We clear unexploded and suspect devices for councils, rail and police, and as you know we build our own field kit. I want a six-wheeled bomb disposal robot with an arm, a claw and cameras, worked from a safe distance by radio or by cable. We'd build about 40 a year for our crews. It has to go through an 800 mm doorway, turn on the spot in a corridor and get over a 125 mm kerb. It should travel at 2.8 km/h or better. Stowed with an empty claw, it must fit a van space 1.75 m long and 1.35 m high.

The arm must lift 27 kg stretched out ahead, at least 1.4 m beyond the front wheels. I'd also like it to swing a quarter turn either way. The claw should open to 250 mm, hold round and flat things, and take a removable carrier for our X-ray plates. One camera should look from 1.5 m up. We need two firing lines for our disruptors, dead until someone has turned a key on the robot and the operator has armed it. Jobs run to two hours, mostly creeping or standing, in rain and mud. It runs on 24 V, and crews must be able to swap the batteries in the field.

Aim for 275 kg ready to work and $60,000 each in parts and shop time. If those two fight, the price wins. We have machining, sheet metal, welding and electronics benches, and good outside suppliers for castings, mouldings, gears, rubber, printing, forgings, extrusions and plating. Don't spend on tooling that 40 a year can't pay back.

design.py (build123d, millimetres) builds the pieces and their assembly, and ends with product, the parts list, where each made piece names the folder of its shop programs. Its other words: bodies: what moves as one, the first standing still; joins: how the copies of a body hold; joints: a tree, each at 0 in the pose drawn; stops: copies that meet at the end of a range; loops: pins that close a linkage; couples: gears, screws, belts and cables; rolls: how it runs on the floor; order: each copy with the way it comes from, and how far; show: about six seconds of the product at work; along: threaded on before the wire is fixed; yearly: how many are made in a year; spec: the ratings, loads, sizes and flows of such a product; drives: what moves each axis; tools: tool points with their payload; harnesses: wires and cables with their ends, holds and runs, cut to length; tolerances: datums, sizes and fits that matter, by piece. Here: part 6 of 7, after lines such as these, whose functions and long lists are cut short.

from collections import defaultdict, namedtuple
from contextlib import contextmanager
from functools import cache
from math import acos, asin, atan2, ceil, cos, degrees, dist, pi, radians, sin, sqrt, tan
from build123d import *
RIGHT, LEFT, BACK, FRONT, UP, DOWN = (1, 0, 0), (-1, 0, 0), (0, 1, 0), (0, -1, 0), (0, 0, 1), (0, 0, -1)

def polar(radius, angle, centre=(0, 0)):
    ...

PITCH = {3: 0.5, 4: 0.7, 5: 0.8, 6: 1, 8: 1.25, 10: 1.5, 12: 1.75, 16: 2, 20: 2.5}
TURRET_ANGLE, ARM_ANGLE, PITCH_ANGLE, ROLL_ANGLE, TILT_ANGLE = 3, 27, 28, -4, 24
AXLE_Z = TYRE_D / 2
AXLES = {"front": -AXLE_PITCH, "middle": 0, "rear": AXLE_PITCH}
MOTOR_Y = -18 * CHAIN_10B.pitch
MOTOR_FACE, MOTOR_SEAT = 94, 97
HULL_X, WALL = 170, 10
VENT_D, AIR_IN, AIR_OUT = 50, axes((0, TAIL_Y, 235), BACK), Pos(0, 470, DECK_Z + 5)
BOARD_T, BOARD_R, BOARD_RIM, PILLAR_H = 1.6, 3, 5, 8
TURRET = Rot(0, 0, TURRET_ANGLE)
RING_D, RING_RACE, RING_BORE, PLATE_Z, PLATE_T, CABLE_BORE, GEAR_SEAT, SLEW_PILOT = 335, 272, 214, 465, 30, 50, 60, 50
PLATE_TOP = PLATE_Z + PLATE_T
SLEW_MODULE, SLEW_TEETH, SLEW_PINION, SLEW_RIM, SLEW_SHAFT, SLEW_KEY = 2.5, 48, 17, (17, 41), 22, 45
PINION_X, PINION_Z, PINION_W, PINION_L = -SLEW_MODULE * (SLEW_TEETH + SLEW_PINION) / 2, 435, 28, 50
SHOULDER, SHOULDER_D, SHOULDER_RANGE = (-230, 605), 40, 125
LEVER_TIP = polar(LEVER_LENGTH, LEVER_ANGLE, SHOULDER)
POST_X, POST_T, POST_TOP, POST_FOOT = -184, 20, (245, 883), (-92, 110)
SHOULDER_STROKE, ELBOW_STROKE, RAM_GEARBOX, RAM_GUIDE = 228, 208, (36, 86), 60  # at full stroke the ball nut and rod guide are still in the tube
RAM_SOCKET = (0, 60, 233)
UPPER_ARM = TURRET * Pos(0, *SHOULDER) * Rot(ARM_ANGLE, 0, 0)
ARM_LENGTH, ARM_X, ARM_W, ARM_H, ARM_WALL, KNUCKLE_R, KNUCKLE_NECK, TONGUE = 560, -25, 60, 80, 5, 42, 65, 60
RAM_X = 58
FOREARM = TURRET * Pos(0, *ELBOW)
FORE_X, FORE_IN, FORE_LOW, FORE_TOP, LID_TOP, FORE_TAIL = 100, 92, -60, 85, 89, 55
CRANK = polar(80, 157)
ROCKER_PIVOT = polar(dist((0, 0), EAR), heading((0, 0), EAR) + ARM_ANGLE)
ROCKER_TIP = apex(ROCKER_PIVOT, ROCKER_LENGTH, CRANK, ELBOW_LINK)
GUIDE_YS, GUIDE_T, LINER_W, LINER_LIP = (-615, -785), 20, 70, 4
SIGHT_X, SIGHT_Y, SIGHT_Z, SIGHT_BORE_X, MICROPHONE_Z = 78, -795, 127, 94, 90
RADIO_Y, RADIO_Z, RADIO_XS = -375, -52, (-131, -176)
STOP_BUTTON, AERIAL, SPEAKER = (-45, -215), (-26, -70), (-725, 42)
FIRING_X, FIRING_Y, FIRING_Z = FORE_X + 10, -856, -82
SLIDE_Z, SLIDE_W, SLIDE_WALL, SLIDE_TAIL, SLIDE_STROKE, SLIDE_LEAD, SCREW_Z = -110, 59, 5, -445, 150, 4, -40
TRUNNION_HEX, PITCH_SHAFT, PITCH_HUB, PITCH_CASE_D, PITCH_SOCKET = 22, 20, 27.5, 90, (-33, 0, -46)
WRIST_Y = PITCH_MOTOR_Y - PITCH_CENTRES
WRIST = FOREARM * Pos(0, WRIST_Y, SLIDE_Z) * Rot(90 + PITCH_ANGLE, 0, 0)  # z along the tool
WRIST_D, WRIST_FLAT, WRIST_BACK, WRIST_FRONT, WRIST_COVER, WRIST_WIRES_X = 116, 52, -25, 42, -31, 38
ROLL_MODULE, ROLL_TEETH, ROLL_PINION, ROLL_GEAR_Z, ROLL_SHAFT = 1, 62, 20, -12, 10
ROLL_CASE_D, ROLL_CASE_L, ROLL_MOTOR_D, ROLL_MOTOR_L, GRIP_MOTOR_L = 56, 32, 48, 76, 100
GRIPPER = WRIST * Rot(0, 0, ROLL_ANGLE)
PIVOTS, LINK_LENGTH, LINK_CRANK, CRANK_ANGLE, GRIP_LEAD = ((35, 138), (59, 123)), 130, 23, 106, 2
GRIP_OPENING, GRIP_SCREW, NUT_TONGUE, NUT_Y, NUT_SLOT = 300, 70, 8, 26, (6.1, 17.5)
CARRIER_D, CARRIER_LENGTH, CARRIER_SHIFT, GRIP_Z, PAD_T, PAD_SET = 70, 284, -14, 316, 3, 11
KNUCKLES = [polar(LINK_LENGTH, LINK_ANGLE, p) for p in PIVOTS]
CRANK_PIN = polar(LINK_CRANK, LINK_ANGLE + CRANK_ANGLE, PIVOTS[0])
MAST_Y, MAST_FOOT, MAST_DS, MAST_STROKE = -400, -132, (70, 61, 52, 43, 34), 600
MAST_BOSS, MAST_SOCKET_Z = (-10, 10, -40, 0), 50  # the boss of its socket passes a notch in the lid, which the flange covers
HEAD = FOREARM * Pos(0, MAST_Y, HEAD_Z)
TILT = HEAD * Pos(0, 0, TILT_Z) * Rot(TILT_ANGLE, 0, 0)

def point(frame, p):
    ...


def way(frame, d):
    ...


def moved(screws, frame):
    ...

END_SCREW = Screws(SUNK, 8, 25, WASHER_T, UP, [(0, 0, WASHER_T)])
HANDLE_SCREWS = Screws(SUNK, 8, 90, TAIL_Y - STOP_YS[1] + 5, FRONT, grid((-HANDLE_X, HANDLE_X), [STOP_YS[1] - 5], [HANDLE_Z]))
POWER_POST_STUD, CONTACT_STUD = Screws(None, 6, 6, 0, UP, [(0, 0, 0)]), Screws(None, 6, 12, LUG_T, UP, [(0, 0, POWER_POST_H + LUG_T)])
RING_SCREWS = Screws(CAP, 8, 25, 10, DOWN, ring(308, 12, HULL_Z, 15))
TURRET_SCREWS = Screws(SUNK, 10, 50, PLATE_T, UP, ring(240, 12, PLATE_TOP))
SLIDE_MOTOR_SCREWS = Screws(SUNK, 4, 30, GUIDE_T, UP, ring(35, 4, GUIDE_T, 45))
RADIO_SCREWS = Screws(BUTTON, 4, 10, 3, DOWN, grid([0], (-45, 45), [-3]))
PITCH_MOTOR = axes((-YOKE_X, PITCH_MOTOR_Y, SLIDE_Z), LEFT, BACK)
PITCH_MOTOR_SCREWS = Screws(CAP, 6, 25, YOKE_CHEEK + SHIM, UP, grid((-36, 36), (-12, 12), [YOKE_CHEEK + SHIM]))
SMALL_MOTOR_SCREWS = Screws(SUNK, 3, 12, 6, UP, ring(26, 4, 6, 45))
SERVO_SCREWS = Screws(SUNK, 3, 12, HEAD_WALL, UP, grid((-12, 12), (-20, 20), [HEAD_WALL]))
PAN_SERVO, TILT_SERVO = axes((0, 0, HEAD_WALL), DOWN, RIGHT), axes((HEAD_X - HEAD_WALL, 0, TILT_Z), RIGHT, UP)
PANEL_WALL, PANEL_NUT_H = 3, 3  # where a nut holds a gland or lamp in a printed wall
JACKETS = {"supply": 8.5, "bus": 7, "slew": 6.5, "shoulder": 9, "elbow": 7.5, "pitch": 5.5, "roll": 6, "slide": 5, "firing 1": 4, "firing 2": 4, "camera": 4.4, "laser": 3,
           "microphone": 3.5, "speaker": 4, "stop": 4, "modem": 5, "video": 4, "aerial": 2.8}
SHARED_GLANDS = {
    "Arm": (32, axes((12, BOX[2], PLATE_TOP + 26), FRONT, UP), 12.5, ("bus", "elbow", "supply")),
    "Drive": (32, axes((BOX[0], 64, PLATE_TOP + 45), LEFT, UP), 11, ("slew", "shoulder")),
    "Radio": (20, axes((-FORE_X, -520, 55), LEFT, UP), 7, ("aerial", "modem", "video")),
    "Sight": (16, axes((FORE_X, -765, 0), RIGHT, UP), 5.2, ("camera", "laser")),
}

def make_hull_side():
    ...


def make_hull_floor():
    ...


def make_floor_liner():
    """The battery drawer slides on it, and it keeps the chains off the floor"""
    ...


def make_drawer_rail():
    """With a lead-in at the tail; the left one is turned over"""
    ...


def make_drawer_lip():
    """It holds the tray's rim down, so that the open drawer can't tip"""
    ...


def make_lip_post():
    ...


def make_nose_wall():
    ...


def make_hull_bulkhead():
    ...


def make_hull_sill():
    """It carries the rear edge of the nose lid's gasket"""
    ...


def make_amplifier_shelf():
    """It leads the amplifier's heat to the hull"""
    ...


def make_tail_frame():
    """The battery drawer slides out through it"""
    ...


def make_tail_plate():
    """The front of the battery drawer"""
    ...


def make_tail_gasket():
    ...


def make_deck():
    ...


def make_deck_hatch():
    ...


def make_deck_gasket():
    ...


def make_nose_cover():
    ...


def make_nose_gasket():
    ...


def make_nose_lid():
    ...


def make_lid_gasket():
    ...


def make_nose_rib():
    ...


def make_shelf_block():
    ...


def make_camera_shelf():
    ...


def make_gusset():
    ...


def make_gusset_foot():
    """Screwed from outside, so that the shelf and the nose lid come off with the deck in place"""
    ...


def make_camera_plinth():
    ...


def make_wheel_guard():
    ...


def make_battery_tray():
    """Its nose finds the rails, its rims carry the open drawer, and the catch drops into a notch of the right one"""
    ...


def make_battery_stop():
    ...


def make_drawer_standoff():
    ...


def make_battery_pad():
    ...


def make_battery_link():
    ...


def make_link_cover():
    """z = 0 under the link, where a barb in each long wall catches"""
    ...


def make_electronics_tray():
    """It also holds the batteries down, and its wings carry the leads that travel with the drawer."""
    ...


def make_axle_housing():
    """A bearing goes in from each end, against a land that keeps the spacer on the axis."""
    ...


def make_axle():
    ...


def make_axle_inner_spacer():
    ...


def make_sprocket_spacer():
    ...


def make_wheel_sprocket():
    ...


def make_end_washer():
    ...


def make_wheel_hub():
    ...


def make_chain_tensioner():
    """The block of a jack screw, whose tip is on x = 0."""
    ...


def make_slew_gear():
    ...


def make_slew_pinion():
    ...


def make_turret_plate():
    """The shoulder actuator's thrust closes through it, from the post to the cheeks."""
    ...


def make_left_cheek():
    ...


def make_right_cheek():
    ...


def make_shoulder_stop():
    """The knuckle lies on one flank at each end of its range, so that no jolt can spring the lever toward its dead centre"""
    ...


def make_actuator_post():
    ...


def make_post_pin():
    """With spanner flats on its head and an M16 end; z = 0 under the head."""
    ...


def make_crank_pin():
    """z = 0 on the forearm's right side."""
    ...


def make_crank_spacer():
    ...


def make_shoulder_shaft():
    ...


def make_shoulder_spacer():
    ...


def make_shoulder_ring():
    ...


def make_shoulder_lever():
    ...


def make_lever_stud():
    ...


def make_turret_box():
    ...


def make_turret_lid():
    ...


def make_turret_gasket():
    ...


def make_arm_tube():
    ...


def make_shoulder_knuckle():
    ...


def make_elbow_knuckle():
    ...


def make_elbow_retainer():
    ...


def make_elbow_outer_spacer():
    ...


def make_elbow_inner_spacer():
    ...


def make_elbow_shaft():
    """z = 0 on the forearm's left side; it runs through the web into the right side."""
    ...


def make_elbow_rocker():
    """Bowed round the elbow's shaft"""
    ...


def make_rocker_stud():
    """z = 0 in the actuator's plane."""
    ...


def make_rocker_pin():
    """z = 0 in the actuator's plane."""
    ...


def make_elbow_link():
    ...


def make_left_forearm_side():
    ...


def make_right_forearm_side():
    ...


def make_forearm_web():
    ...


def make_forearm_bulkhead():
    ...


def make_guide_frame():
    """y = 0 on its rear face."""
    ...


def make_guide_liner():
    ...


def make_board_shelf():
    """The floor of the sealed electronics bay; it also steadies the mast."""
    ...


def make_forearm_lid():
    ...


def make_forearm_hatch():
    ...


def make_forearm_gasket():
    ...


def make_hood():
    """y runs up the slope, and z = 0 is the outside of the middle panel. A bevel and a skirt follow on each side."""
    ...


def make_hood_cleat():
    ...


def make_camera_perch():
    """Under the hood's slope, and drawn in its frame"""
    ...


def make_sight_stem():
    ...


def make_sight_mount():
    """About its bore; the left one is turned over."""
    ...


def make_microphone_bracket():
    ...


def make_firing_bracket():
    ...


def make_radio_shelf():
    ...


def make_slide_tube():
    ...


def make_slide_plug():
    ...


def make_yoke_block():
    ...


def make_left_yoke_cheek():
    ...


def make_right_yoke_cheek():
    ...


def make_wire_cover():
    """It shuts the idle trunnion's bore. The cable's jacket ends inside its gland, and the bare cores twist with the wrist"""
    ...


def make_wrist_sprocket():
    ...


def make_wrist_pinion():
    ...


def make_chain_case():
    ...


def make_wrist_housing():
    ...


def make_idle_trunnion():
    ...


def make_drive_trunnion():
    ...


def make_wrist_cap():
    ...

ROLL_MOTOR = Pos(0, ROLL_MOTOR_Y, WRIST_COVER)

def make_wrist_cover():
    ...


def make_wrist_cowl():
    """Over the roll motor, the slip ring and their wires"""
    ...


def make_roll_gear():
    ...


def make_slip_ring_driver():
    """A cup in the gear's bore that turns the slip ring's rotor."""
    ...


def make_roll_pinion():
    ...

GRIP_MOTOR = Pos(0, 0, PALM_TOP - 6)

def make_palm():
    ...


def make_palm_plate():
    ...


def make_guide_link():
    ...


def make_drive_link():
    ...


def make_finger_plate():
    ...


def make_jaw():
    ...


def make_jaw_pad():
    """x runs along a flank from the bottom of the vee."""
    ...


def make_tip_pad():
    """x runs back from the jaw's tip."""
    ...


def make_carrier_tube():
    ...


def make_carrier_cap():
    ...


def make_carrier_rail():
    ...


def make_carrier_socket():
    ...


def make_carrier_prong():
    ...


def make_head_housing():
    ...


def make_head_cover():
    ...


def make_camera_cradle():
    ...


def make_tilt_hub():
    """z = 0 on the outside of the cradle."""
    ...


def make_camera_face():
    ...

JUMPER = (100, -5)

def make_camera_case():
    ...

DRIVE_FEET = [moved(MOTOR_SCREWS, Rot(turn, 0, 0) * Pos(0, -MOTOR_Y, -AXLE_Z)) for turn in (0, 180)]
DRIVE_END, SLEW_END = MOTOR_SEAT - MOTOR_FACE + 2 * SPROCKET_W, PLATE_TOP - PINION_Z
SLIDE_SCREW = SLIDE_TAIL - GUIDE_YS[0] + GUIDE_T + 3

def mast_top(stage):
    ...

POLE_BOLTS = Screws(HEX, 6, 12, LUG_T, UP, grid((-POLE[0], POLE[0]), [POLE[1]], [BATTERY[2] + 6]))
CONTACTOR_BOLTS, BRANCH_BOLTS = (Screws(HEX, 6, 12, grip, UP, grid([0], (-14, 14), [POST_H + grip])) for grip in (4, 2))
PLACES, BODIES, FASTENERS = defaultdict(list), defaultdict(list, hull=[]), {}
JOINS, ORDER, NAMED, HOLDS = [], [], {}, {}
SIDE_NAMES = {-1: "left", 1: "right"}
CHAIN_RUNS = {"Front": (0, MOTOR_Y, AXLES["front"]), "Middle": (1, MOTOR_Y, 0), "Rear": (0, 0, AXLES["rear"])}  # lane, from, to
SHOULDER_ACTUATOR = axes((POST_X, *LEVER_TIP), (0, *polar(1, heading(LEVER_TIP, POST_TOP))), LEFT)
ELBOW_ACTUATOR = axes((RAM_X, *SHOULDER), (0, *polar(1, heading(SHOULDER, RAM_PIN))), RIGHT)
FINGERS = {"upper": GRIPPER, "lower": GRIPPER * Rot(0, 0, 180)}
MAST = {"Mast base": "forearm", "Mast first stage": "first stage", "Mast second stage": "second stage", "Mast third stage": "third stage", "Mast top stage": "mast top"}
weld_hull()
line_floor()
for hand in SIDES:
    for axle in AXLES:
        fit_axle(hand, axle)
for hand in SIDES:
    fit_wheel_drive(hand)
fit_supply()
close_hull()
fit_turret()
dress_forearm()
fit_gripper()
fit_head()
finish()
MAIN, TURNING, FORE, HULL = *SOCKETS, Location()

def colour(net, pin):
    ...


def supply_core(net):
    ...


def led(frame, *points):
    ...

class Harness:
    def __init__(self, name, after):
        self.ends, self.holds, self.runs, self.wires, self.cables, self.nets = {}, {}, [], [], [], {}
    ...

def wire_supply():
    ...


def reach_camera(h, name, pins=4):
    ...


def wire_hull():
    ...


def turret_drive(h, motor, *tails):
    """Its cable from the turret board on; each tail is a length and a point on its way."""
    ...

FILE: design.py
def wire_arm():
    h = Harness("Trunk", "@turret box")
    h.plugs(MAIN, "arm supply", "bus")
    h.plugs(TURNING, "supply", "bus", prefix="turret ", threaded=True)
    h.run("arm supply", 105, "deck trunk")
    h.run("bus", 125, "deck trunk")
    h.run("deck trunk", 360, (112, 115, 390), (95, 35, 374), (40, 0, 374), (0, 0, 415), "plate axis")
    h.run("plate axis", 160, *led(TURRET, (0, 0, PLATE_TOP), (28, -12, 555)), "turret supply")
    h.run("plate axis", 225, *led(TURRET, (0, 0, PLATE_TOP), (62, -6, 560)), "turret bus")
    h.leads("arm supply", "turret supply", 12, 30)
    h.bus("bus", "turret bus")

    h = Harness("Turret drives", "Post pin-1")
    h.end("slew", "Slew motor-1", TURRET, (PINION_X - 33, 0, PLATE_TOP + 85), LEFT)
    h.end("shoulder", "Shoulder actuator-1", TURRET * SHOULDER_ACTUATOR, RAM_SOCKET, UP, "M17 7", exit=way(TURRET, RIGHT))
    turret_drive(h, "slew", (125, (45, 48, 549)), (130, (45, 38, 549)))
    turret_drive(h, "shoulder", (125, (45, 70, 549)), (115, (45, 60, 540)))
    h.run("box slew", 180, *led(TURRET, (-125, 55, 555), (-145, 20, 575)), "slew")
    h.run("box shoulder", 155, *led(TURRET, (-130, 85, 515)), "turret shoulder", 470, *led(TURRET, (-148, -35, 515), (-112, -105, 570), (-100, -125, 660)), "shoulder")

    h = Harness("Arm", "Post pin-1")
    h.plugs(TURNING, "forearm supply", "forearm bus")
    h.plugs(FORE, "supply", "bus")
    h.end("elbow", "Elbow actuator-1", TURRET * ELBOW_ACTUATOR, RAM_SOCKET, UP, "M17 7", exit=way(TURRET * ELBOW_ACTUATOR, BACK))
    turret_drive(h, "elbow", (140, (45, -5, 549)), (115, (40, -14, 535)))
    h.strip("supply jacket", "box supply", -20, "forearm supply", core=supply_core)
    h.run("forearm supply", 85, point(TURRET, (36, -36, 545)), "supply jacket")
    h.run("forearm bus", 190, point(TURRET, (60, -25, 555)), "box bus")
    h.breakout("bundle", TURRET * SHARED_GLANDS["Arm"][1], 75)
    for cable in SHARED_GLANDS["Arm"][3]:
        h.run(f"box {cable}", 68, "bundle")
    h.run("bundle", 600, *led(TURRET, (14, -190, 530), (14, -185, 595)), "arm low", 70.5, "arm middle", 240, *led(UPPER_ARM, (5, 290, -55), (-55, 360, -55)), "arm high",
          710, *led(FOREARM, (-70, 15, -62), (-74, 55, 15), (-76, -20, 58)), "forearm elbow")
    h.run("forearm elbow", 155, "entry supply", 195, point(FOREARM, (-50, -430, 45)), "supply")
    h.run("forearm elbow", 150, "entry bus", 95, "forearm bay", 125, point(FOREARM, (-66, -470, 54)), "bus")
    h.run("arm middle", 255, *led(UPPER_ARM, (20, 290, -75), (45, 275, -125)), "elbow")
    h.cables.append({"kind": "2x2.5 robot cable", "d": JACKETS["supply"], "from": "supply jacket", "to": "supply",
                     "cores": [[net, pin, pin, colour(net, 1), supply_core(net)[1]] for pin, net in (("1", "GND"), ("2", "FOREARM_VM>VM"))]})
    h.bus("forearm bus", "bus")


def wire_wrist():
    h = Harness("Wrist", "Radio shelf-1")
    h.plugs(FORE, "pitch", "roll", "grip")
    h.end("pitch motor", "Pitch motor-1", FOREARM * PITCH_MOTOR, PITCH_SOCKET, DOWN, "push-pull 6")
    h.end("roll motor", "Roll motor-1", WRIST * ROLL_MOTOR, (*polar(ROLL_CASE_D / 2, 50), -26), (*polar(1, 50), 0), "Nano-Fit 2x3", after="@roll drive", fitted_in_place=True)
    h.end("slip ring", "Slip ring-1", WRIST, (9.5, 5.5, WRIST_COVER - 14), (1, 0.5, 0), "JST PH 2", after="@roll drive", fitted_in_place=True)
    h.nets |= {"roll motor": h.nets["roll"], "slip ring": h.nets["grip"]}
    h.strip("bay jacket", "entry roll", -14, "roll", "grip")
    h.strip("cover jacket", "cover roll", -20, "roll motor", "slip ring")
    for plug, length in (("roll", 65), ("grip", 75)):
        h.run(plug, length, "bay jacket")
    h.run("pitch", 110, "entry pitch", 170, *led(FOREARM, (40, -700, 40), (78, -685, 10)), "forearm wrist")
    h.run("entry roll", 190, *led(FOREARM, (25, -705, 40), (72, -690, 8)), "forearm wrist")
    h.run("forearm wrist", 400, *led(FOREARM, (84, -680, -180), (84, -735, -210), (83, -790, -130)), "yoke wrist")
    h.run("yoke wrist", 140, *led(FOREARM, (86, -895, SLIDE_Z), (66, -921, SLIDE_Z)), "pitch motor")
    h.run("yoke wrist", 170, point(FOREARM, (90, -920, SLIDE_Z + 12)), "cover roll")
    h.run("cover jacket", 110, *led(FOREARM, (86, WRIST_Y + 12, SLIDE_Z), (76, WRIST_Y, SLIDE_Z), (50, WRIST_Y, SLIDE_Z)), "wrist cowl")
    h.run("wrist cowl", 41, "roll motor")
    h.run("wrist cowl", 38, "slip ring")
    h.mixed_cable("pitch", "pitch", "pitch motor")
    h.mixed_cable("roll", "bay jacket", "cover jacket")

    h = Harness("Grip", "@palm")
    h.end("rotor", "Slip ring rotor-1", GRIPPER, (0, 0, WRIST_COVER + 11), UP)
    h.end("motor", "Grip motor-1", GRIPPER * GRIP_MOTOR, (0, 0, -GRIP_MOTOR_L), DOWN, "JST PH 2", after="Grip motor-1")
    # Drawn out, the lead stands 60 beyond the spindle's mouth for plugging; it coils into the driver's cup as the motor goes in
    h.run("rotor", 170, *led(GRIPPER, *[(*polar(10.5, 90 * k), -17 + k) for k in range(10)]), "motor")
    h.wire("GRIP_A", "rotor.1", "motor.1", "AWG24 silicone brown", 1.7)
    h.wire("GRIP_B", "rotor.2", "motor.2", "AWG24 silicone blue", 1.7)


def wire_forearm():
    h = Harness("Slide", "Post pin-1")
    h.plugs(FORE, "slide")
    h.nets["slide"].pop()  # the spare pin
    h.end("motor", "Slide motor-1", FOREARM, (0, -740, SCREW_Z + 21), UP)
    h.run("slide", 77, "entry slide", 140, "motor")
    h.mixed_cable("slide", "slide", "motor", "cable")

    h = Harness("Mast", "Mast base-1")  # plugged through the hatch once the mast is in
    h.plugs(FORE, "lift")
    h.end("mast", "Mast base-1", FOREARM, (0, MAST_Y + MAST_BOSS[2], MAST_SOCKET_Z), FRONT, "JST XH 5", row=way(FOREARM, RIGHT))
    h.run("lift", 75, "mast", cover="sleeve")
    h.leads("lift", "mast", 22, 1.2, (1, 2))
    h.leads("lift", "mast", 26, 0.02, (3, 4, 5))

    h = Harness("Speaker", "Post pin-1")
    h.plugs(FORE, "speaker")
    h.end("unit", "Speaker-1", FOREARM, (FORE_IN - 20, *SPEAKER), LEFT)
    h.run("speaker", 140, "entry speaker", 102, "unit")
    h.cable("speaker", "unit", 0.5, 0.25, "cable", d=JACKETS["speaker"])

    h = Harness("Forearm stop", "Stop button-2")
    h.plugs(FORE, "stop")
    h.end("button", "Stop button-2", FOREARM, (*STOP_BUTTON, LID_TOP - 32), DOWN, "screw")
    h.run("stop", 95, "forearm stop", 100, "entry stop", 135, *led(FOREARM, (-45, -240, 32)), "button")
    h.cable("stop", "button", 0.15, 0.25, "cable", d=JACKETS["stop"])

    h = Harness("Firing", "Radio shelf-1")
    h.plugs(FORE, "firing")
    for k, (side, inside, outside) in enumerate(((-1, 72, 165), (1, 62, 175)), 1):
        h.end(f"socket {k}", f"Firing socket-{k}", FOREARM, (side * FIRING_X, FIRING_Y + 14, FIRING_Z), BACK, "solder")
        h.run("firing", inside, f"entry firing {k}", outside, point(FOREARM, (side * 45, -725, 5)), f"forearm firing {k}",
              155, point(FOREARM, (side * 100, -775, -85)), f"socket {k}")
        cores = [[net, str(pin), str(2 - pin % 2), colour(net, pin), 2] for pin, net in h.nets["firing"][2 * k - 2:2 * k]]
        h.cables.append({"kind": "2x0.25 screened cable", "d": JACKETS[f"firing {k}"], "from": "firing", "to": f"socket {k}", "cores": cores})

    h = Harness("Microphone", "Microphone-1")
    h.plugs(FORE, "microphone", threaded=True)
    h.end("unit", "Microphone-1", FOREARM, (-SIGHT_BORE_X, SIGHT_Y - 54, MICROPHONE_Z), BACK)
    h.run("microphone", 110, "entry microphone", 140, *led(FOREARM, (-50, -705, 55)), "forearm microphone", 170, *led(FOREARM, (-148, -765, 66), (-112, -815, 88)), "unit")
    h.cable("microphone", "unit", 0.05, d=JACKETS["microphone"])

    h = Harness("Sight", "Microphone-1")
    h.plugs(FORE, "camera", "laser", threaded=True)
    h.end("sight", "Laser sight-1", FOREARM, (SIGHT_BORE_X, SIGHT_Y + 15, SIGHT_Z), BACK)
    h.breakout("sleeve", FOREARM * SHARED_GLANDS["Sight"][1], 45)
    for plug, inside, outside, x in (("camera", 74, 200, 32), ("laser", 70, 185, 48)):
        h.run(plug, inside, f"entry {plug}", outside, point(FOREARM, (x, -745, 22)), f"forearm {plug}", 37.5, "sleeve")
    h.run("sleeve", 213, *led(FOREARM, (168, -760, 12), (188, -745, 55), (160, -730, 92)), "lid sight", cover="sleeve")
    h.run("lid sight", 215, *led(FOREARM, (20, -722, 112), (0, -745, 145)), "arm gland")
    h.run("lid sight", 110, *led(FOREARM, (60, -725, 105), (85, -750, 127)), "sight")
    reach_camera(h, "arm")
    h.cable("camera", "module", 0.7)
    h.cable("laser", "sight", 0.05, kind="cable", d=JACKETS["laser"])

    h = Harness("Radios", "Aerial-1")
    h.plugs(FORE, "data radio", "transmitter", threaded=True)
    h.end("modem", "Data radio-1", FOREARM, (RADIO_XS[0] - 12, RADIO_Y - 60, 25), FRONT, "M8 6", fitted_in_place=True)
    h.end("feeder", "Data radio-1", FOREARM, (RADIO_XS[0] - 12, RADIO_Y - 60, 55), FRONT, "SMA", fitted_in_place=True)
    h.end("video", "Video transmitter-1", FOREARM, (RADIO_XS[1], RADIO_Y - 60, 40), FRONT, "M8 3", fitted_in_place=True)
    h.end("aerial", "Aerial-1", FOREARM, (*AERIAL, LID_TOP - 10), DOWN)
    h.run("data radio", 125, "forearm modem", 108, "modem")
    h.run("transmitter", 120, "forearm video", 110, "video")
    h.run("aerial", 120, "forearm web", 195, "entry aerial", 135, "forearm feeder", 125, *led(FOREARM, (-62, -495, 62)), "forearm aerial", 90, "feeder")
    h.cable("data radio", "modem", 0.45)
    h.cable("transmitter", "video", 0.7)
    h.cables.append({"kind": "coax", "d": JACKETS["aerial"], "from": "aerial", "to": "feeder"})

    camera = NAMED["head", "camera"][1]
    h = Harness("Head", "@cradle")
    h.plugs(FORE, "head")
    h.run("head", 245, *led(FOREARM, (-58, -500, 66), (-66, -425, 48)), "lid gland", 150, *led(FOREARM, (-72, -350, 145)), "lid head",
          955, *led(FOREARM, (-92, -100, 108), (-91, -10, 180), (-55, -60, 280), (-10, -220, 335)), "head gland")
    reach_camera(h, "head", 5)
    h.cable("head", "module", 1.7, 0.25, "screened robot cable", d=5.5)

    h = Harness("Head servos", "@cradle")
    h.end("module", NAMED["head", "camera"][0], camera, (-10, 82, JUMPER[1]), BACK, "JST GH 6", after=NAMED["head", "camera"][0], fitted_in_place=True)
    h.end("pan", "Head servo-1", HEAD * PAN_SERVO, (2, 18, -26), DOWN, "JST GH 3")
    h.end("tilt", "Head servo-2", HEAD * TILT_SERVO, (0, -12, -26), DOWN, "JST GH 3")
    h.run("module", 262, *led(camera, (-30, *JUMPER), (-60, *JUMPER)), *led(TILT, (-76, 15, 50), (-70, 0, 5), (-56, 0, 0), (-34, 0, 0)), "head wall", cover="sleeve")
    for k, servo in enumerate(("pan", "tilt")):
        h.run("head wall", 60, servo)
        for pin, net in enumerate(("+12V", "GND", "SERVOS"), 1):
            h.wire(net, f"module.{pin + 3 * k}", f"{servo}.{pin}", f"AWG26 silicone {colour(net, pin)}", 0.5)


wire_supply()
wire_hull()
wire_arm()
wire_wrist()
wire_forearm()

# ---------------------------------------------------------------- Materials and bought units
AL, AL_SHEET, AL_STRONG = "aluminium 6061-T6", "aluminium 5052-H32", "aluminium 7075-T6"
STEEL, ALLOY, STAINLESS, BRONZE = "steel C45", "alloy steel 42CrMo4", "stainless steel 303", "phosphor bronze"  # 42CrMo4 as sold, tempered to about 30 HRC
EPDM, NYLON, ACETAL = "rubber EPDM", "PA12", "acetal (POM)"
FOAM = "foam"  # closed-cell EPDM sponge
HULL_PAINT, NOSE_PAINT, ARM_PAINT, DARK, BLACK = "#71807b paint", "#555a57 paint", "#84969a paint", "#343b39 paint", "#1a1c1b paint"
BRIGHT, ZINC, OILED, RUBBER, BLACK_PLASTIC, RED = "aluminium", "zinc steel", "blackened steel", "black rubber", "black plastic", "#c01824 plastic"
ANODISED = "black anodised aluminium"
WHEEL = "wheel with knobby tyre 16 x 7-8 on a pressed steel rim"
SLEWING_RING = "sealed four-point slewing bearing 214 x 335 x 45, with two dowel holes in each ring"
DRIVE_MOTOR = "right-angle gear motor 24 V 750 W, 72:1, with brake and encoder"
SLEW_MOTOR = "planetary gear motor 24 V 100 W, 640:1, with brake and multi-turn absolute encoder"
ACTUATOR = "ball screw linear actuator 24 V, {} kN at 9 mm/s, {} kN peak, 40 kN static, stroke {}, with brake, potentiometer, end switches and M17 socket"
SHOULDER_DRIVE, ELBOW_DRIVE = ACTUATOR.format(20, 25, SHOULDER_STROKE), ACTUATOR.format(16, 20, ELBOW_STROKE)
SLIDE_DRIVE = "planetary gear motor 24 V 80 W, 300 rpm, with lead screw Tr16 x 4, thrust bearing and multi-turn absolute encoder"
PITCH_DRIVE = "right-angle strain wave gear motor, size 25, 24 V 90 W, 600:1, with brake and multi-turn absolute encoder"
ROLL_DRIVE = "strain wave gear motor, size 14, 24 V 50 W, 100:1, with brake and absolute encoder"
GRIP_DRIVE = "planetary gear motor 24 V 30 W, 50 rpm, with lead screw Tr10 x 2 and thrust bearing"
MAST_DRIVE = "telescopic lead screw mast actuator 24 V 20 W, 200 N, stroke 600, with absolute encoder"
HEAD_DRIVE = "worm servo gear motor 12 V 6 W, 3 N m, serial bus, with slip clutch and absolute encoder"
SLIP_RING = "capsule slip ring 22 mm, 2 x 5 A"


def unit(name, finish, grams, **more):
    return {"bought": name, "finish": finish, "grams": grams, **more}


def made(material, finish, *names):
    return {name: {"folder": name.lower().replace(" ", "_"), "material": material, "finish": finish} for name in names}


def thread(d, pitch, z0, z1, male=True):
    return {"male": male, "d": d, "pitch": pitch, "from": (0, 0, z0), "to": (0, 0, z1)}


def tapped(*sets):
    return [{"male": False, "d": s.d, "pitch": PITCH[s.d], "from": Vector(p) - Vector(s.out) * s.grip, "to": Vector(p) - Vector(s.out) * (s.length + 2.5)}
            for s in sets for p in s.seats]


PIECES = {
    **made(AL, HULL_PAINT, "Hull floor", "Hull side", "Hull bulkhead", "Hull sill", "Amplifier shelf", "Tail frame", "Tail plate", "Deck", "Deck hatch", "Nose lid",
           "Nose rib", "Camera shelf", "Gusset", "Gusset foot", "Shelf block"),
    **made(AL, NOSE_PAINT, "Nose wall", "Nose cover"),
    **made(AL_SHEET, HULL_PAINT, "Wheel guard"),
    **made(AL_SHEET, ARM_PAINT, "Hood"),
    **made(AL_SHEET, BRIGHT, "Battery tray", "Radio shelf"),
    **made(AL_SHEET, NOSE_PAINT, "Camera cradle"),
    **made(AL_SHEET, BLACK, "Camera perch"),
    **made(FOAM, RUBBER, "Deck gasket", "Nose gasket", "Lid gasket", "Tail gasket", "Turret gasket", "Forearm gasket", "Battery pad"),
    **made(EPDM, RUBBER, "Jaw pad", "Tip pad"),
    **made(NYLON, BLACK_PLASTIC, "Camera plinth", "Turret box", "Chain case", "Wrist cowl", "Link cover"),
    **made(ACETAL, BLACK_PLASTIC, "Floor liner", "Guide liner", "Slip ring driver"),
    **made("copper", "copper", "Battery link"),
    **made(AL, BRIGHT, "Left cheek", "Right cheek", "Battery stop", "Electronics tray", "Axle housing", "Sprocket spacer", "Arm tube",
           "Elbow retainer", "Elbow outer spacer", "Crank spacer", "Forearm web", "Forearm bulkhead", "Board shelf", "Hood cleat", "Sight stem", "Sight mount",
           "Wrist housing", "Wrist cap", "Wrist cover", "Palm", "Palm plate", "Finger plate", "Jaw", "Camera face", "Camera case", "Head housing", "Head cover",
           "Tilt hub", "Carrier tube", "Carrier cap", "Carrier rail", "Carrier socket", "Carrier prong", "Drawer rail", "Drawer lip", "Lip post", "Drawer standoff"),
    **made(AL_STRONG, BRIGHT, "Shoulder knuckle", "Elbow knuckle", "Drive link", "Guide link", "Elbow rocker", "Elbow link"),
    **made(AL, ANODISED, "Shoulder stop", "Slide tube", "Slide plug", "Yoke block", "Wire cover"),
    **made(AL_STRONG, BLACK, "Turret plate"),
    **made(AL, BLACK, "Turret lid", "Guide frame", "Left yoke cheek", "Right yoke cheek", "Microphone bracket", "Firing bracket"),
    **made(AL_STRONG, DARK, "Actuator post"),
    **made(AL, ARM_PAINT, "Left forearm side", "Right forearm side", "Forearm lid", "Forearm hatch"),
    **made(ALLOY, ZINC, "Axle", "Lever stud", "Elbow shaft", "Idle trunnion", "Drive trunnion"),
    **made(ALLOY, "chrome", "Shoulder shaft", "Post pin", "Crank pin", "Rocker stud", "Rocker pin"),
    **made(ALLOY, OILED, "Slew gear", "Slew pinion", "Roll gear", "Roll pinion", "Shoulder lever"),
    **made(STEEL, OILED, "Wheel sprocket", "Wrist sprocket", "Wrist pinion", "Axle inner spacer", "Elbow inner spacer"),
    **made(STEEL, ZINC, "Wheel hub", "End washer", "Chain tensioner"),

    **made(STAINLESS, "stainless steel", "Shoulder spacer", "Shoulder ring", "Lever spacer", "Elbow ring", "Roll spindle", "Link pin", "Tilt pin", "Rocker sleeve"),
    **made(BRONZE, "bronze", "Slide nut", "Grip nut", "Link bush"),
    **made("FR4", "green plastic", "Main board", "Turret board", "Forearm board"),
    "Tyre": unit(WHEEL, RUBBER, 3900, material="rubber NR"),
    "Rim": unit(WHEEL, "#b9bcba paint", 2500, material="steel"),
    "Retaining ring 20": unit("external circlip DIN 471 20 x 1.2", OILED, 1.3, material="spring steel", flexible=True),
    "Retaining ring 30": unit("external circlip DIN 471 30 x 1.5", OILED, 3.3, material="spring steel", flexible=True),
    "Axle seal": unit("shaft seal DIN 3760 40 x 62 x 7", RUBBER, 18, material="rubber NBR"),
    "Wrist seal": unit("shaft seal DIN 3760 52 x 68 x 8", RUBBER, 20, material="rubber NBR"),
    "Washer M20": {"bought": "ISO7089 M20"},
    "Washer M6": {"bought": "ISO7089 M6", "finish": "stainless steel"},
    "Nut M12": {"bought": "ISO4032 M12"},
    "Lock nut M20": {"bought": "ISO7040 M20"},
    "Lock nut M16": {"bought": "ISO7040 M16"},
    "Insert M5": {"bought": "INSERT M5x8"},
    "E-clip": {"bought": "DIN6799 6", "flexible": True},
    "Crank dowel": {"bought": "ISO2338 6x36"},
    "Dowel 8x24": {"bought": "ISO2338 8x24"},
    "Dowel 8x18": {"bought": "ISO2338 8x18"},
    "Dowel 5x12": {"bought": "ISO2338 5x12"},
    "Tilt bush": unit("PTFE-lined wrapped bush 12 x 14 x 6", "bronze", 2),
    "Bush 20x10": unit("PTFE-lined wrapped bush 20 x 23 x 10", "bronze", 8),
    "Bush 20x20": unit("PTFE-lined wrapped bush 20 x 23 x 20", "bronze", 15),
    "Bush 30x20": unit("PTFE-lined wrapped bush 30 x 34 x 20", "bronze", 30),
    "Bush 40x25": unit("PTFE-lined wrapped bush 40 x 44 x 25", "bronze", 50),
    "Front chain": unit("roller chain 10B-1, 38 links", OILED, 560),
    "Middle chain": unit("roller chain 10B-1, 50 links", OILED, 740),
    "Rear chain": unit("roller chain 10B-1, 74 links", OILED, 1090),
    "Wrist chain": unit("roller chain 08B-1, 46 links", OILED, 400),
    "Drive motor": unit(DRIVE_MOTOR, BLACK, 7800, threads=tapped(*DRIVE_FEET)),
    "Drive output": unit(DRIVE_MOTOR, "steel", 700, threads=tapped(moved(END_SCREW, Pos(0, 0, DRIVE_END)))),
    "Slewing outer ring": unit(SLEWING_RING, BLACK, 8900, material="steel", threads=tapped(RING_SCREWS)),
    "Slewing inner ring": unit(SLEWING_RING, BLACK, 6900, material="steel", threads=tapped(TURRET_SCREWS)),
    "Slew motor": unit(SLEW_MOTOR, DARK, 2100),
    "Slew output": unit(SLEW_MOTOR, "steel", 250),
    "Shoulder actuator": unit(SHOULDER_DRIVE, BRIGHT, 5700),
    "Shoulder rod": unit(SHOULDER_DRIVE, "stainless steel", 1300),
    "Elbow actuator": unit(ELBOW_DRIVE, BRIGHT, 5600),
    "Elbow rod": unit(ELBOW_DRIVE, "stainless steel", 1250),
    "Slide motor": unit(SLIDE_DRIVE, BLACK, 850, threads=tapped(SLIDE_MOTOR_SCREWS)),
    "Slide screw": unit(SLIDE_DRIVE, "steel", 260, threads=[thread(16, SLIDE_LEAD, 4, SLIDE_SCREW)]),
    "Pitch motor": unit(PITCH_DRIVE, BLACK, 3100, threads=tapped(PITCH_MOTOR_SCREWS)),
    "Pitch output": unit(PITCH_DRIVE, "steel", 210),
    "Roll motor": unit(ROLL_DRIVE, BLACK, 680, threads=tapped(SMALL_MOTOR_SCREWS)),
    "Roll output": unit(ROLL_DRIVE, "steel", 30),
    "Grip motor": unit(GRIP_DRIVE, BLACK, 440, threads=tapped(SMALL_MOTOR_SCREWS)),
    "Grip screw": unit(GRIP_DRIVE, "steel", 45, threads=[thread(10, GRIP_LEAD, 8, GRIP_SCREW)]),
    "Slip ring": unit(SLIP_RING, BLACK_PLASTIC, 18),
    "Slip ring rotor": unit(SLIP_RING, BLACK_PLASTIC, 4),
    "Mast base": unit(MAST_DRIVE, BLACK, 1000),
    "Mast first stage": unit(MAST_DRIVE, BRIGHT, 380),
    "Mast second stage": unit(MAST_DRIVE, BRIGHT, 320),
    "Mast third stage": unit(MAST_DRIVE, BRIGHT, 260),
    "Mast top stage": unit(MAST_DRIVE, BRIGHT, 240, threads=[{"male": False, "d": 4, "pitch": PITCH[4], "from": (20, 0, mast_top(4) - 6), "to": (5, 0, mast_top(4) - 6)}]),
    "Head servo": unit(HEAD_DRIVE, BLACK_PLASTIC, 110, threads=tapped(SERVO_SCREWS)),
    "Head output": unit(HEAD_DRIVE, "steel", 20),
    "Battery": unit("sealed lead-acid battery 12 V 45 Ah, M6 terminals", "dark grey plastic", 14200, threads=tapped(POLE_BOLTS)),
    "Traction amplifier": unit("two-channel DC motor controller 24 V 2 x 60 A, 2 x 120 A peak, CAN, brake outputs, encoder inputs", BLACK, 450),
    "Fuse block": unit("three-way fuse block with two 60 A MIDI fuses and a 15 A blade fuse, 32 V", BLACK_PLASTIC, 140),
    "Branch fuse holder": unit("two-circuit fuse holder with a 30 A and a 10 A fuse, 32 V, M6 inputs", BLACK_PLASTIC, 110, threads=tapped(BRANCH_BOLTS)),
    "Contactor": unit("sealed DC contactor 150 A, coil 24 V 3 W", BLACK_PLASTIC, 220, threads=tapped(CONTACTOR_BOLTS)),
    "Isolator": unit("battery isolator switch 200 A 48 V, IP66, with flange seal", RED, 190),
    "Stop button": unit("latching emergency stop button M22, IP67, 1 NC 24 V 3 A", RED, 45, threads=[thread(22, 1.5, 0, -14)]),
    "Arming switch": unit("key switch M22, IP67, 1 NO 24 V 3 A, key free only when open", "stainless steel", 60, threads=[thread(22, 1.5, 0, -14)]),
    "Power post": unit("stand-off insulator M6 x 22, male and female", RED, 25, threads=[thread(6, PITCH[6], 0, -POWER_POST_STUD.length), *tapped(CONTACT_STUD)]),
    "Contact pin": unit("silver-plated contact pin 8 mm, 150 A, M6 stud", "chrome", 18, material="copper", threads=[thread(6, PITCH[6], 0, -CONTACT_STUD.length)]),
    "Power plug": unit("insulated right-angle push-on plug for an 8 mm pin, 150 A, 25 mm2", BLACK_PLASTIC, 40),
    "Terminal boot 18": unit("rubber terminal boot for an 18 mm post", RUBBER, 5, material=EPDM),
    "Terminal boot 14": unit("rubber terminal boot for a 14 mm post", RUBBER, 4, material=EPDM),
    "Charge socket": unit("capped panel socket M20, 4 poles 20 A", BLACK_PLASTIC, 35, threads=[thread(20, 1.5, 0, -14)]),
    "Tether socket": unit("capped panel socket M20, 6 poles", "stainless steel", 35, threads=[thread(20, 1.5, 0, -14)]),
    "Firing socket": unit("capped panel socket M12, 2 poles 4 A, IP67", RED, 10, threads=[thread(12, 1.5, 0, -12)]),
    "Warning lamp": unit("red LED dome lamp 28 mm, 12 V 0.5 W", RED, 14, threads=[thread(12, 1.5, 0, -6)]),
    "Aerial": unit("whip aerial 2.4 GHz, M12 base", BLACK_PLASTIC, 30, threads=[thread(12, 1.5, 0, -10)]),
    "Microphone": unit("weatherproof microphone with preamplifier, 12 V", BLACK_PLASTIC, 40, threads=[thread(12, 1.5, 0, -6)]),
    "Laser sight": unit("laser aiming module 16 mm, 12 V 1 mW", BLACK, 45),
    "Speaker": unit("weatherproof loudspeaker 50 mm, 8 ohm 2 W", BLACK_PLASTIC, 50),
    "Data radio": unit("data and audio radio modem 2.4 GHz, CAN, 12 V 5 W, IP67", BLACK, 650, threads=tapped(RADIO_SCREWS)),
    "Video transmitter": unit("video transmitter with built-in aerial, 12 V 8 W, IP67", BLACK, 480, threads=tapped(RADIO_SCREWS)),
    "Camera module": unit("zoom camera module with lamp driver, 12 V 4 W", BLACK_PLASTIC, 140),
    "Camera window": unit("coated glass window 35 x 3", "#101614 plastic", 7, material="glass"),
    "Camera lamp": unit("sealed white LED lamp cartridge 12 V 2 W", "white plastic", 16),
    "Lifting eye": unit("forged eye bolt DIN 580 M12", ZINC, 180, threads=[thread(12, PITCH[12], 0, -20.5)]),
    "Drawer handle": unit("aluminium bow handle 20 x 160, M8", BLACK, 190, threads=tapped(HANDLE_SCREWS)),
    "Drawer catch": unit("miniature indexing plunger M8, pin 4", "stainless steel", 12, threads=[thread(8, PITCH[8], 0, -15)]),
    "Board pillar": unit("hexagon spacer M3 x 8, male and female", "brass", 2, threads=[thread(3, 0.5, 0, -5), thread(3, 0.5, PILLAR_H, 2, male=False)]),
    "Small grommet": unit("rubber grommet 6 x 9", RUBBER, 1, material=EPDM),
    "Blanking plug": unit("rubber blanking grommet 9", RUBBER, 1, material=EPDM),
    "Cable bush": unit("ribbed nylon cable bush 8 x 13", BLACK_PLASTIC, 0.5, material="PA6"),
    "Bearing 6206 inner ring": unit("ball bearing 6206-2RS", "steel", 80),
    "Bearing 6206 outer ring": unit("ball bearing 6206-2RS", "steel", 120),
    "Bearing 6005 inner ring": unit("ball bearing 6005-2RS", "steel", 32),
    "Bearing 6005 outer ring": unit("ball bearing 6005-2RS", "steel", 48),
    "Bearing 71909 inner ring": unit("angular-contact ball bearing 71909", "steel", 52),
    "Bearing 71909 outer ring": unit("angular-contact ball bearing 71909", "steel", 78),
    "Bearing GE40 inner ring": unit("maintenance-free spherical plain bearing GE40 UK-2RS", "steel", 160),
    "Bearing GE40 outer ring": unit("maintenance-free spherical plain bearing GE40 UK-2RS", "steel", 160),
    "Bearing GE35 inner ring": unit("maintenance-free spherical plain bearing GE35 UK-2RS", "steel", 115),
    "Bearing GE35 outer ring": unit("maintenance-free spherical plain bearing GE35 UK-2RS", "steel", 115),
    "Bearing GE20 inner ring": unit("maintenance-free spherical plain bearing GE20 UK-2RS", "steel", 32),
    "Bearing GE20 outer ring": unit("maintenance-free spherical plain bearing GE20 UK-2RS", "steel", 33),
    "Limiter M4": unit("spacer ring 4.3 x 7 x 2", "stainless steel", 0.4),
    "Limiter M5": unit("spacer ring 5.3 x 8 x 2", "stainless steel", 0.5),
    "Limiter M6": unit("spacer ring 6.3 x 9 x 2", "stainless steel", 0.6),
    "Vent": unit("hooded labyrinth vent M50 x 1.5, 13 cm2, IP55", BLACK_PLASTIC, 40, threads=[thread(VENT_D, 1.5, 0, -16)]),
    "Lamp grommet": unit("rubber grommet 3.5 x 9", RUBBER, 1, material=EPDM),
    "Key 8x7x45": unit("parallel key DIN 6885 A 8 x 7 x 45", "steel", 19),
    "Key 8x7x28": unit("parallel key DIN 6885 A 8 x 7 x 28", "steel", 11),
    "Key 6x6x45": unit("parallel key DIN 6885 A 6 x 6 x 45", "steel", 12),
    "Key 6x6x25": unit("parallel key DIN 6885 A 6 x 6 x 25", "steel", 7),
    "Key 3x3x20": unit("parallel key DIN 6885 A 3 x 3 x 20", "steel", 1.4),
    "Cable clip 3": unit("cushioned P-clip 3 mm", BLACK_PLASTIC, 4),
    "Cable clip 4": unit("cushioned P-clip 4 mm", BLACK_PLASTIC, 4),
    "Cable clip 6": unit("cushioned P-clip 6 mm", BLACK_PLASTIC, 4),
    "Cable clip 7": unit("cushioned P-clip 7 mm", BLACK_PLASTIC, 4),
    "Cable clip 8": unit("cushioned P-clip 8 mm", BLACK_PLASTIC, 4),
    "Cable clip 10": unit("cushioned P-clip 10 mm", BLACK_PLASTIC, 4),
    "Cable clip 12": unit("cushioned P-clip 12 mm", BLACK_PLASTIC, 4),
    "Cable clip 16": unit("cushioned P-clip 16 mm", BLACK_PLASTIC, 6),
    "Panel nut M12": unit("thin lock nut M12 x 1.5, nickel-plated brass", "chrome", 2, threads=[thread(12, 1.5, 0, PANEL_NUT_H, male=False)]),
    "Gland M12 for 4": unit("cable gland M12 x 1.5, IP68, with seal for 4 mm", BLACK_PLASTIC, 6, threads=[thread(12, 1.5, 0, -8)]),
    "Gland M12 for 5": unit("cable gland M12 x 1.5, IP68, with seal for 5 mm", BLACK_PLASTIC, 6, threads=[thread(12, 1.5, 0, -8)]),
    "Gland M12 for 6": unit("cable gland M12 x 1.5, IP68, with seal for 6 mm", BLACK_PLASTIC, 6, threads=[thread(12, 1.5, 0, -8)]),
    "Gland M20 for 12": unit("split cable gland M20 x 1.5, IP67, with seal for 12 mm", BLACK_PLASTIC, 10, threads=[thread(20, 1.5, 0, -8)]),
    "Arm gland": unit("split cable gland M32 x 1.5, IP67, with three-hole seal for 7, 7.5 and 8.5 mm", BLACK_PLASTIC, 30, threads=[thread(32, 1.5, 0, -8)]),
    "Drive gland": unit("split cable gland M32 x 1.5, IP67, with two-hole seal for 6.5 and 9 mm", BLACK_PLASTIC, 30, threads=[thread(32, 1.5, 0, -8)]),
    "Radio gland": unit("cable gland M20 x 1.5, IP68, with three-hole seal for 3, 4 and 5 mm", BLACK_PLASTIC, 10, threads=[thread(20, 1.5, 0, -8)]),
    "Sight gland": unit("cable gland M16 x 1.5, IP68, with two-hole seal for 3 and 4.5 mm", BLACK_PLASTIC, 8, threads=[thread(16, 1.5, 0, -8)]),
    "Panel nut M32": unit("thin lock nut M32 x 1.5, nickel-plated brass", "chrome", 9, threads=[thread(32, 1.5, 0, PANEL_NUT_H, male=False)]),
    "Panel nut M50": unit("thin lock nut M50 x 1.5, nickel-plated brass", "chrome", 28, threads=[thread(VENT_D, 1.5, 0, PANEL_NUT_H, male=False)]),
    "Front cable entry": unit("split cable entry frame, size 24, IP66, with gasket and nine grommets", BLACK_PLASTIC, 130),
    "Rear cable entry": unit("split cable entry frame, size 10, IP66, with gasket and four grommets", BLACK_PLASTIC, 90),
    **FASTENERS,
}

# ---------------------------------------------------------------- Joints
JOINTS, LOOPS, COUPLES = [], [], []


def joint(name, kind, on, moves, frame, at, axis, travel=None, **more):
    JOINTS.append({"name": name, "type": kind, "on": on, "moves": moves, "at": point(frame, at), "axis": way(frame, axis), **({"range": travel} if travel else {}), **more})


def loop(first, second, frame, at, **more):
    LOOPS.append({"between": [first, second], "at": point(frame, at), "axis": way(frame, RIGHT), **more})


def couple(follows, drive, *between, **how):
    COUPLES.append({"follows": follows, "drive": drive, "between": between, **how})


def nut_travel(opening):
    link_angle = degrees(acos((opening / 2 + PAD_SET - PIVOTS[0][0]) / LINK_LENGTH))
    return round(polar(LINK_CRANK, link_angle + CRANK_ANGLE, PIVOTS[0])[1] - CRANK_PIN[1], 1)


def wheel_joints(side, number):
    name = SIDE_NAMES[side]
    joint(f"{name} drive", "hinge", "hull", f"{name} drive", Location(), (side * MOTOR_FACE, MOTOR_Y, AXLE_Z), RIGHT)
    for (axle, y), (run, (lane, _, _)) in zip(AXLES.items(), CHAIN_RUNS.items()):
        wheel, (driver, shaft) = f"{name} {axle} wheel", (f"{name} middle wheel", "middle") if axle == "rear" else (f"{name} drive", "motor")
        joint(wheel, "hinge", "hull", wheel, Location(), (side * (HULL_X + 30), y, AXLE_Z), RIGHT)
        couple(wheel, driver, NAMED[side, axle, lane], NAMED[side, shaft, lane], belt=f"{run} chain-{number}")


wheel_joints(-1, 1)
wheel_joints(1, 2)
joint("turret", "hinge", "hull", "turret", TURRET, (0, 0, PLATE_Z - 22), UP, [-90 - TURRET_ANGLE, 90 - TURRET_ANGLE])
joint("slew pinion", "hinge", "turret", "slew pinion", TURRET, (PINION_X, 0, PLATE_TOP), UP)
couple("slew pinion", "turret", "Slew pinion-1", "Slew gear-1", ratio=SLEW_TEETH / SLEW_PINION, planet=True)
joint("shoulder", "hinge", "turret", "upper arm", TURRET, (0, *SHOULDER), RIGHT, [0, SHOULDER_RANGE], after={"elbow": 110})  # with the elbow shut, the forearm would meet the hull
joint("shoulder eye", "hinge", "upper arm", "shoulder actuator", TURRET, (POST_X, *LEVER_TIP), RIGHT)
joint("shoulder stroke", "slide", "shoulder actuator", "shoulder rod", TURRET * SHOULDER_ACTUATOR, (0, 0, 350), UP, [-SHOULDER_STROKE, 0])
loop("shoulder rod", "turret", TURRET, (POST_X, *POST_TOP))
joint("elbow", "hinge", "upper arm", "forearm", FOREARM, (ARM_X, 0, 0), LEFT, [0, 150])
joint("elbow eye", "hinge", "upper arm", "elbow actuator", TURRET, (RAM_X, *SHOULDER), RIGHT)
joint("elbow stroke", "slide", "elbow actuator", "elbow rod", TURRET * ELBOW_ACTUATOR, (0, 0, 330), UP, [0, ELBOW_STROKE])
joint("elbow rocker", "hinge", "upper arm", "elbow rocker", FOREARM, (RAM_X, *ROCKER_PIVOT), RIGHT)
joint("elbow link", "hinge", "forearm", "elbow link", FOREARM, (RAM_X, *CRANK), RIGHT)
for body in ("elbow link", "elbow rod"):
    loop(body, "elbow rocker", FOREARM, (RAM_X, *ROCKER_TIP))
joint("slide", "slide", "forearm", "slide", FOREARM, (0, GUIDE_YS[1], SLIDE_Z), FRONT, [0, SLIDE_STROKE])
joint("slide screw", "hinge", "forearm", "slide screw", FOREARM, (0, GUIDE_YS[0] - GUIDE_T, SCREW_Z), BACK)
couple("slide screw", "slide", "Slide screw-1", "Slide nut-1", ratio=360 / SLIDE_LEAD)
joint("wrist pitch", "hinge", "slide", "wrist", FOREARM, (0, WRIST_Y, SLIDE_Z), LEFT, [PITCH_ANGLE - 90, PITCH_ANGLE + 90], after={"slide": 100})  # the open jaws clear the arm camera
joint("pitch pinion", "hinge", "slide", "pitch pinion", FOREARM, PITCH_MOTOR.position, LEFT)
couple("pitch pinion", "wrist pitch", "Wrist pinion-1", "Wrist sprocket-1", belt="Wrist chain-1")
joint("wrist roll", "hinge", "wrist", "gripper", WRIST, (0, 0, 30), UP)
joint("roll pinion", "hinge", "wrist", "roll pinion", WRIST, ROLL_MOTOR.position, UP)
couple("roll pinion", "wrist roll", "Roll pinion-1", "Roll gear-1", ratio=-ROLL_TEETH / ROLL_PINION)
joint("grip", "slide", "gripper", "grip nut", GRIPPER, (0, 0, CRANK_PIN[1]), UP, [nut_travel(0), nut_travel(GRIP_OPENING)], after={"carrier": 90})
joint("grip screw", "hinge", "gripper", "grip screw", GRIPPER, GRIP_MOTOR.position, DOWN)
couple("grip screw", "grip", "Grip screw-1", "Grip nut-1", ratio=360 / GRIP_LEAD)
for finger, frame in FINGERS.items():
    for kind, pivot in zip(("drive", "guide"), PIVOTS):
        joint(f"{finger} {kind} link", "hinge", "gripper", f"{finger} {kind} link", frame, (0, *pivot), RIGHT)
    joint(f"{finger} finger", "hinge", f"{finger} drive link", f"{finger} finger", frame, (0, *KNUCKLES[0]), RIGHT)
    loop(f"{finger} guide link", f"{finger} finger", frame, (0, *KNUCKLES[1]))
    loop("grip nut", f"{finger} drive link", frame, (0, *CRANK_PIN), type="slot", along=way(frame, BACK))
joint("carrier", "slide", "gripper", "carrier", GRIPPER, (0, 0, GRIP_Z), UP, [0, 90], comes_out=True, after={"grip": 6},
      holds_by=["Jaw pad-1", "Carrier tube-1"])  # a tool that only the jaws hold
joint("camera lift", "slide", "forearm", "mast top", HEAD, (0, 0, -50), UP, [0, MAST_STROKE])
for k, (piece, body) in enumerate(list(MAST.items())[1:4], 1):
    joint(body, "slide", "forearm", body, HEAD, (0, 0, -50), UP, [0, MAST_STROKE * k / 4])
    couple(body, list(MAST.values())[k + 1] if k < 3 else "camera lift", f"{piece}-1", f"{list(MAST)[k + 1]}-1", ratio=k / (k + 1), unit=True)
joint("camera pan", "hinge", "mast top", "head", HEAD, (0, 0, 10), UP, [-180, 180])
joint("camera tilt", "hinge", "head", "head camera", TILT, (0, 0, 0), LEFT, [TILT_ANGLE - 110, TILT_ANGLE + 70], after={"camera lift": 60})  # clear of the lid


def copies(piece, shape):
    return [at * shape for at in PLACES[piece]]


if __name__ == "__main__":
    assembly = Compound(children=[
        *copies("Hull floor", make_hull_floor()),  # Hull floor
        *copies("Hull side", make_hull_side()),  # Hull side
        *copies("Hull bulkhead", make_hull_bulkhead()),  # Hull bulkhead
        *copies("Hull sill", make_hull_sill()),  # Hull sill
        *copies("Amplifier shelf", make_amplifier_shelf()),  # Amplifier shelf
        *copies("Tail frame", make_tail_frame()),  # Tail frame
        *copies("Tail plate", make_tail_plate()),  # Tail plate
        *copies("Deck", make_deck()),  # Deck
        *copies("Deck hatch", make_deck_hatch()),  # Deck hatch
        *copies("Nose lid", make_nose_lid()),  # Nose lid
        *copies("Nose rib", make_nose_rib()),  # Nose rib
        *copies("Camera shelf", make_camera_shelf()),  # Camera shelf
        *copies("Gusset", make_gusset()),  # Gusset
        *copies("Gusset foot", make_gusset_foot()),  # Gusset foot
        *copies("Shelf block", make_shelf_block()),  # Shelf block
        *copies("Nose wall", make_nose_wall()),  # Nose wall
        *copies("Nose cover", make_nose_cover()),  # Nose cover
        *copies("Wheel guard", make_wheel_guard()),  # Wheel guard
        *copies("Hood", make_hood()),  # Hood
        *copies("Battery tray", make_battery_tray()),  # Battery tray
        *copies("Radio shelf", make_radio_shelf()),  # Radio shelf
        *copies("Camera cradle", make_camera_cradle()),  # Camera cradle
        *copies("Camera perch", make_camera_perch()),  # Camera perch
        *copies("Deck gasket", make_deck_gasket()),  # Deck gasket
        *copies("Nose gasket", make_nose_gasket()),  # Nose gasket
        *copies("Lid gasket", make_lid_gasket()),  # Lid gasket
        *copies("Tail gasket", make_tail_gasket()),  # Tail gasket
        *copies("Turret gasket", make_turret_gasket()),  # Turret gasket
        *copies("Forearm gasket", make_forearm_gasket()),  # Forearm gasket
        *copies("Battery pad", make_battery_pad()),  # Battery pad
        *copies("Jaw pad", make_jaw_pad()),  # Jaw pad
        *copies("Tip pad", make_tip_pad()),  # Tip pad
        *copies("Camera plinth", make_camera_plinth()),  # Camera plinth
        *copies("Turret box", make_turret_box()),  # Turret box
        *copies("Chain case", make_chain_case()),  # Chain case
        *copies("Wrist cowl", make_wrist_cowl()),  # Wrist cowl
        *copies("Link cover", make_link_cover()),  # Link cover
        *copies("Floor liner", make_floor_liner()),  # Floor liner
        *copies("Guide liner", make_guide_liner()),  # Guide liner
        *copies("Slip ring driver", make_slip_ring_driver()),  # Slip ring driver
        *copies("Battery link", make_battery_link()),  # Battery link
        *copies("Left cheek", make_left_cheek()),  # Left cheek
        *copies("Right cheek", make_right_cheek()),  # Right cheek
        *copies("Battery stop", make_battery_stop()),  # Battery stop
        *copies("Electronics tray", make_electronics_tray()),  # Electronics tray
        *copies("Axle housing", make_axle_housing()),  # Axle housing
        *copies("Sprocket spacer", make_sprocket_spacer()),  # Sprocket spacer
        *copies("Arm tube", make_arm_tube()),  # Arm tube
        *copies("Elbow retainer", make_elbow_retainer()),  # Elbow retainer
        *copies("Elbow outer spacer", make_elbow_outer_spacer()),  # Elbow outer spacer
        *copies("Crank spacer", make_crank_spacer()),  # Crank spacer
        *copies("Forearm web", make_forearm_web()),  # Forearm web
        *copies("Forearm bulkhead", make_forearm_bulkhead()),  # Forearm bulkhead
        *copies("Board shelf", make_board_shelf()),  # Board shelf
        *copies("Hood cleat", make_hood_cleat()),  # Hood cleat
        *copies("Sight stem", make_sight_stem()),  # Sight stem
        *copies("Sight mount", make_sight_mount()),  # Sight mount
        *copies("Wrist housing", make_wrist_housing()),  # Wrist housing
        *copies("Wrist cap", make_wrist_cap()),  # Wrist cap
        *copies("Wrist cover", make_wrist_cover()),  # Wrist cover
        *copies("Palm", make_palm()),  # Palm
        *copies("Palm plate", make_palm_plate()),  # Palm plate
        *copies("Finger plate", make_finger_plate()),  # Finger plate
        *copies("Jaw", make_jaw()),  # Jaw
        *copies("Camera face", make_camera_face()),  # Camera face
        *copies("Camera case", make_camera_case()),  # Camera case
        *copies("Head housing", make_head_housing()),  # Head housing
        *copies("Head cover", make_head_cover()),  # Head cover
        *copies("Tilt hub", make_tilt_hub()),  # Tilt hub
        *copies("Carrier tube", make_carrier_tube()),  # Carrier tube
        *copies("Carrier cap", make_carrier_cap()),  # Carrier cap
        *copies("Carrier rail", make_carrier_rail()),  # Carrier rail
        *copies("Carrier socket", make_carrier_socket()),  # Carrier socket
        *copies("Carrier prong", make_carrier_prong()),  # Carrier prong
        *copies("Drawer rail", make_drawer_rail()),  # Drawer rail
        *copies("Drawer lip", make_drawer_lip()),  # Drawer lip
        *copies("Lip post", make_lip_post()),  # Lip post
        *copies("Drawer standoff", make_drawer_standoff()),  # Drawer standoff
        *copies("Shoulder knuckle", make_shoulder_knuckle()),  # Shoulder knuckle
        *copies("Elbow knuckle", make_elbow_knuckle()),  # Elbow knuckle
        *copies("Drive link", make_drive_link()),  # Drive link
        *copies("Guide link", make_guide_link()),  # Guide link
        *copies("Elbow rocker", make_elbow_rocker()),  # Elbow rocker
        *copies("Elbow link", make_elbow_link()),  # Elbow link
        *copies("Shoulder stop", make_shoulder_stop()),  # Shoulder stop
        *copies("Slide tube", make_slide_tube()),  # Slide tube
        *copies("Slide plug", make_slide_plug()),  # Slide plug
        *copies("Yoke block", make_yoke_block()),  # Yoke block
        *copies("Wire cover", make_wire_cover()),  # Wire cover
        *copies("Turret plate", make_turret_plate()),  # Turret plate
        *copies("Turret lid", make_turret_lid()),  # Turret lid
        *copies("Guide frame", make_guide_frame()),  # Guide frame
        *copies("Left yoke cheek", make_left_yoke_cheek()),  # Left yoke cheek
        *copies("Right yoke cheek", make_right_yoke_cheek()),  # Right yoke cheek
        *copies("Microphone bracket", make_microphone_bracket()),  # Microphone bracket
        *copies("Firing bracket", make_firing_bracket()),  # Firing bracket
        *copies("Actuator post", make_actuator_post()),  # Actuator post
        *copies("Left forearm side", make_left_forearm_side()),  # Left forearm side
        *copies("Right forearm side", make_right_forearm_side()),  # Right forearm side
        *copies("Forearm lid", make_forearm_lid()),  # Forearm lid
        *copies("Forearm hatch", make_forearm_hatch()),  # Forearm hatch
        *copies("Axle", make_axle()),  # Axle
        *copies("Lever stud", make_lever_stud()),  # Lever stud
        *copies("Elbow shaft", make_elbow_shaft()),  # Elbow shaft
        *copies("Idle trunnion", make_idle_trunnion()),  # Idle trunnion
        *copies("Drive trunnion", make_drive_trunnion()),  # Drive trunnion
        *copies("Shoulder shaft", make_shoulder_shaft()),  # Shoulder shaft
        *copies("Post pin", make_post_pin()),  # Post pin
        *copies("Crank pin", make_crank_pin()),  # Crank pin
        *copies("Rocker stud", make_rocker_stud()),  # Rocker stud
        *copies("Rocker pin", make_rocker_pin()),  # Rocker pin
        *copies("Slew gear", make_slew_gear()),  # Slew gear
        *copies("Slew pinion", make_slew_pinion()),  # Slew pinion
        *copies("Roll gear", make_roll_gear()),  # Roll gear
        *copies("Roll pinion", make_roll_pinion()),  # Roll pinion
        *copies("Shoulder lever", make_shoulder_lever()),  # Shoulder lever
        *copies("Wheel sprocket", make_wheel_sprocket()),  # Wheel sprocket
        *copies("Wrist sprocket", make_wrist_sprocket()),  # Wrist sprocket
        *copies("Wrist pinion", make_wrist_pinion()),  # Wrist pinion
        *copies("Axle inner spacer", make_axle_inner_spacer()),  # Axle inner spacer
        *copies("Elbow inner spacer", make_elbow_inner_spacer()),  # Elbow inner spacer
        *copies("Wheel hub", make_wheel_hub()),  # Wheel hub
        *copies("End washer", make_end_washer()),  # End washer
        *copies("Chain tensioner", make_chain_tensioner()),  # Chain tensioner
        *copies("Shoulder spacer", make_shoulder_spacer()),  # Shoulder spacer
        *copies("Shoulder ring", make_shoulder_ring()),  # Shoulder ring
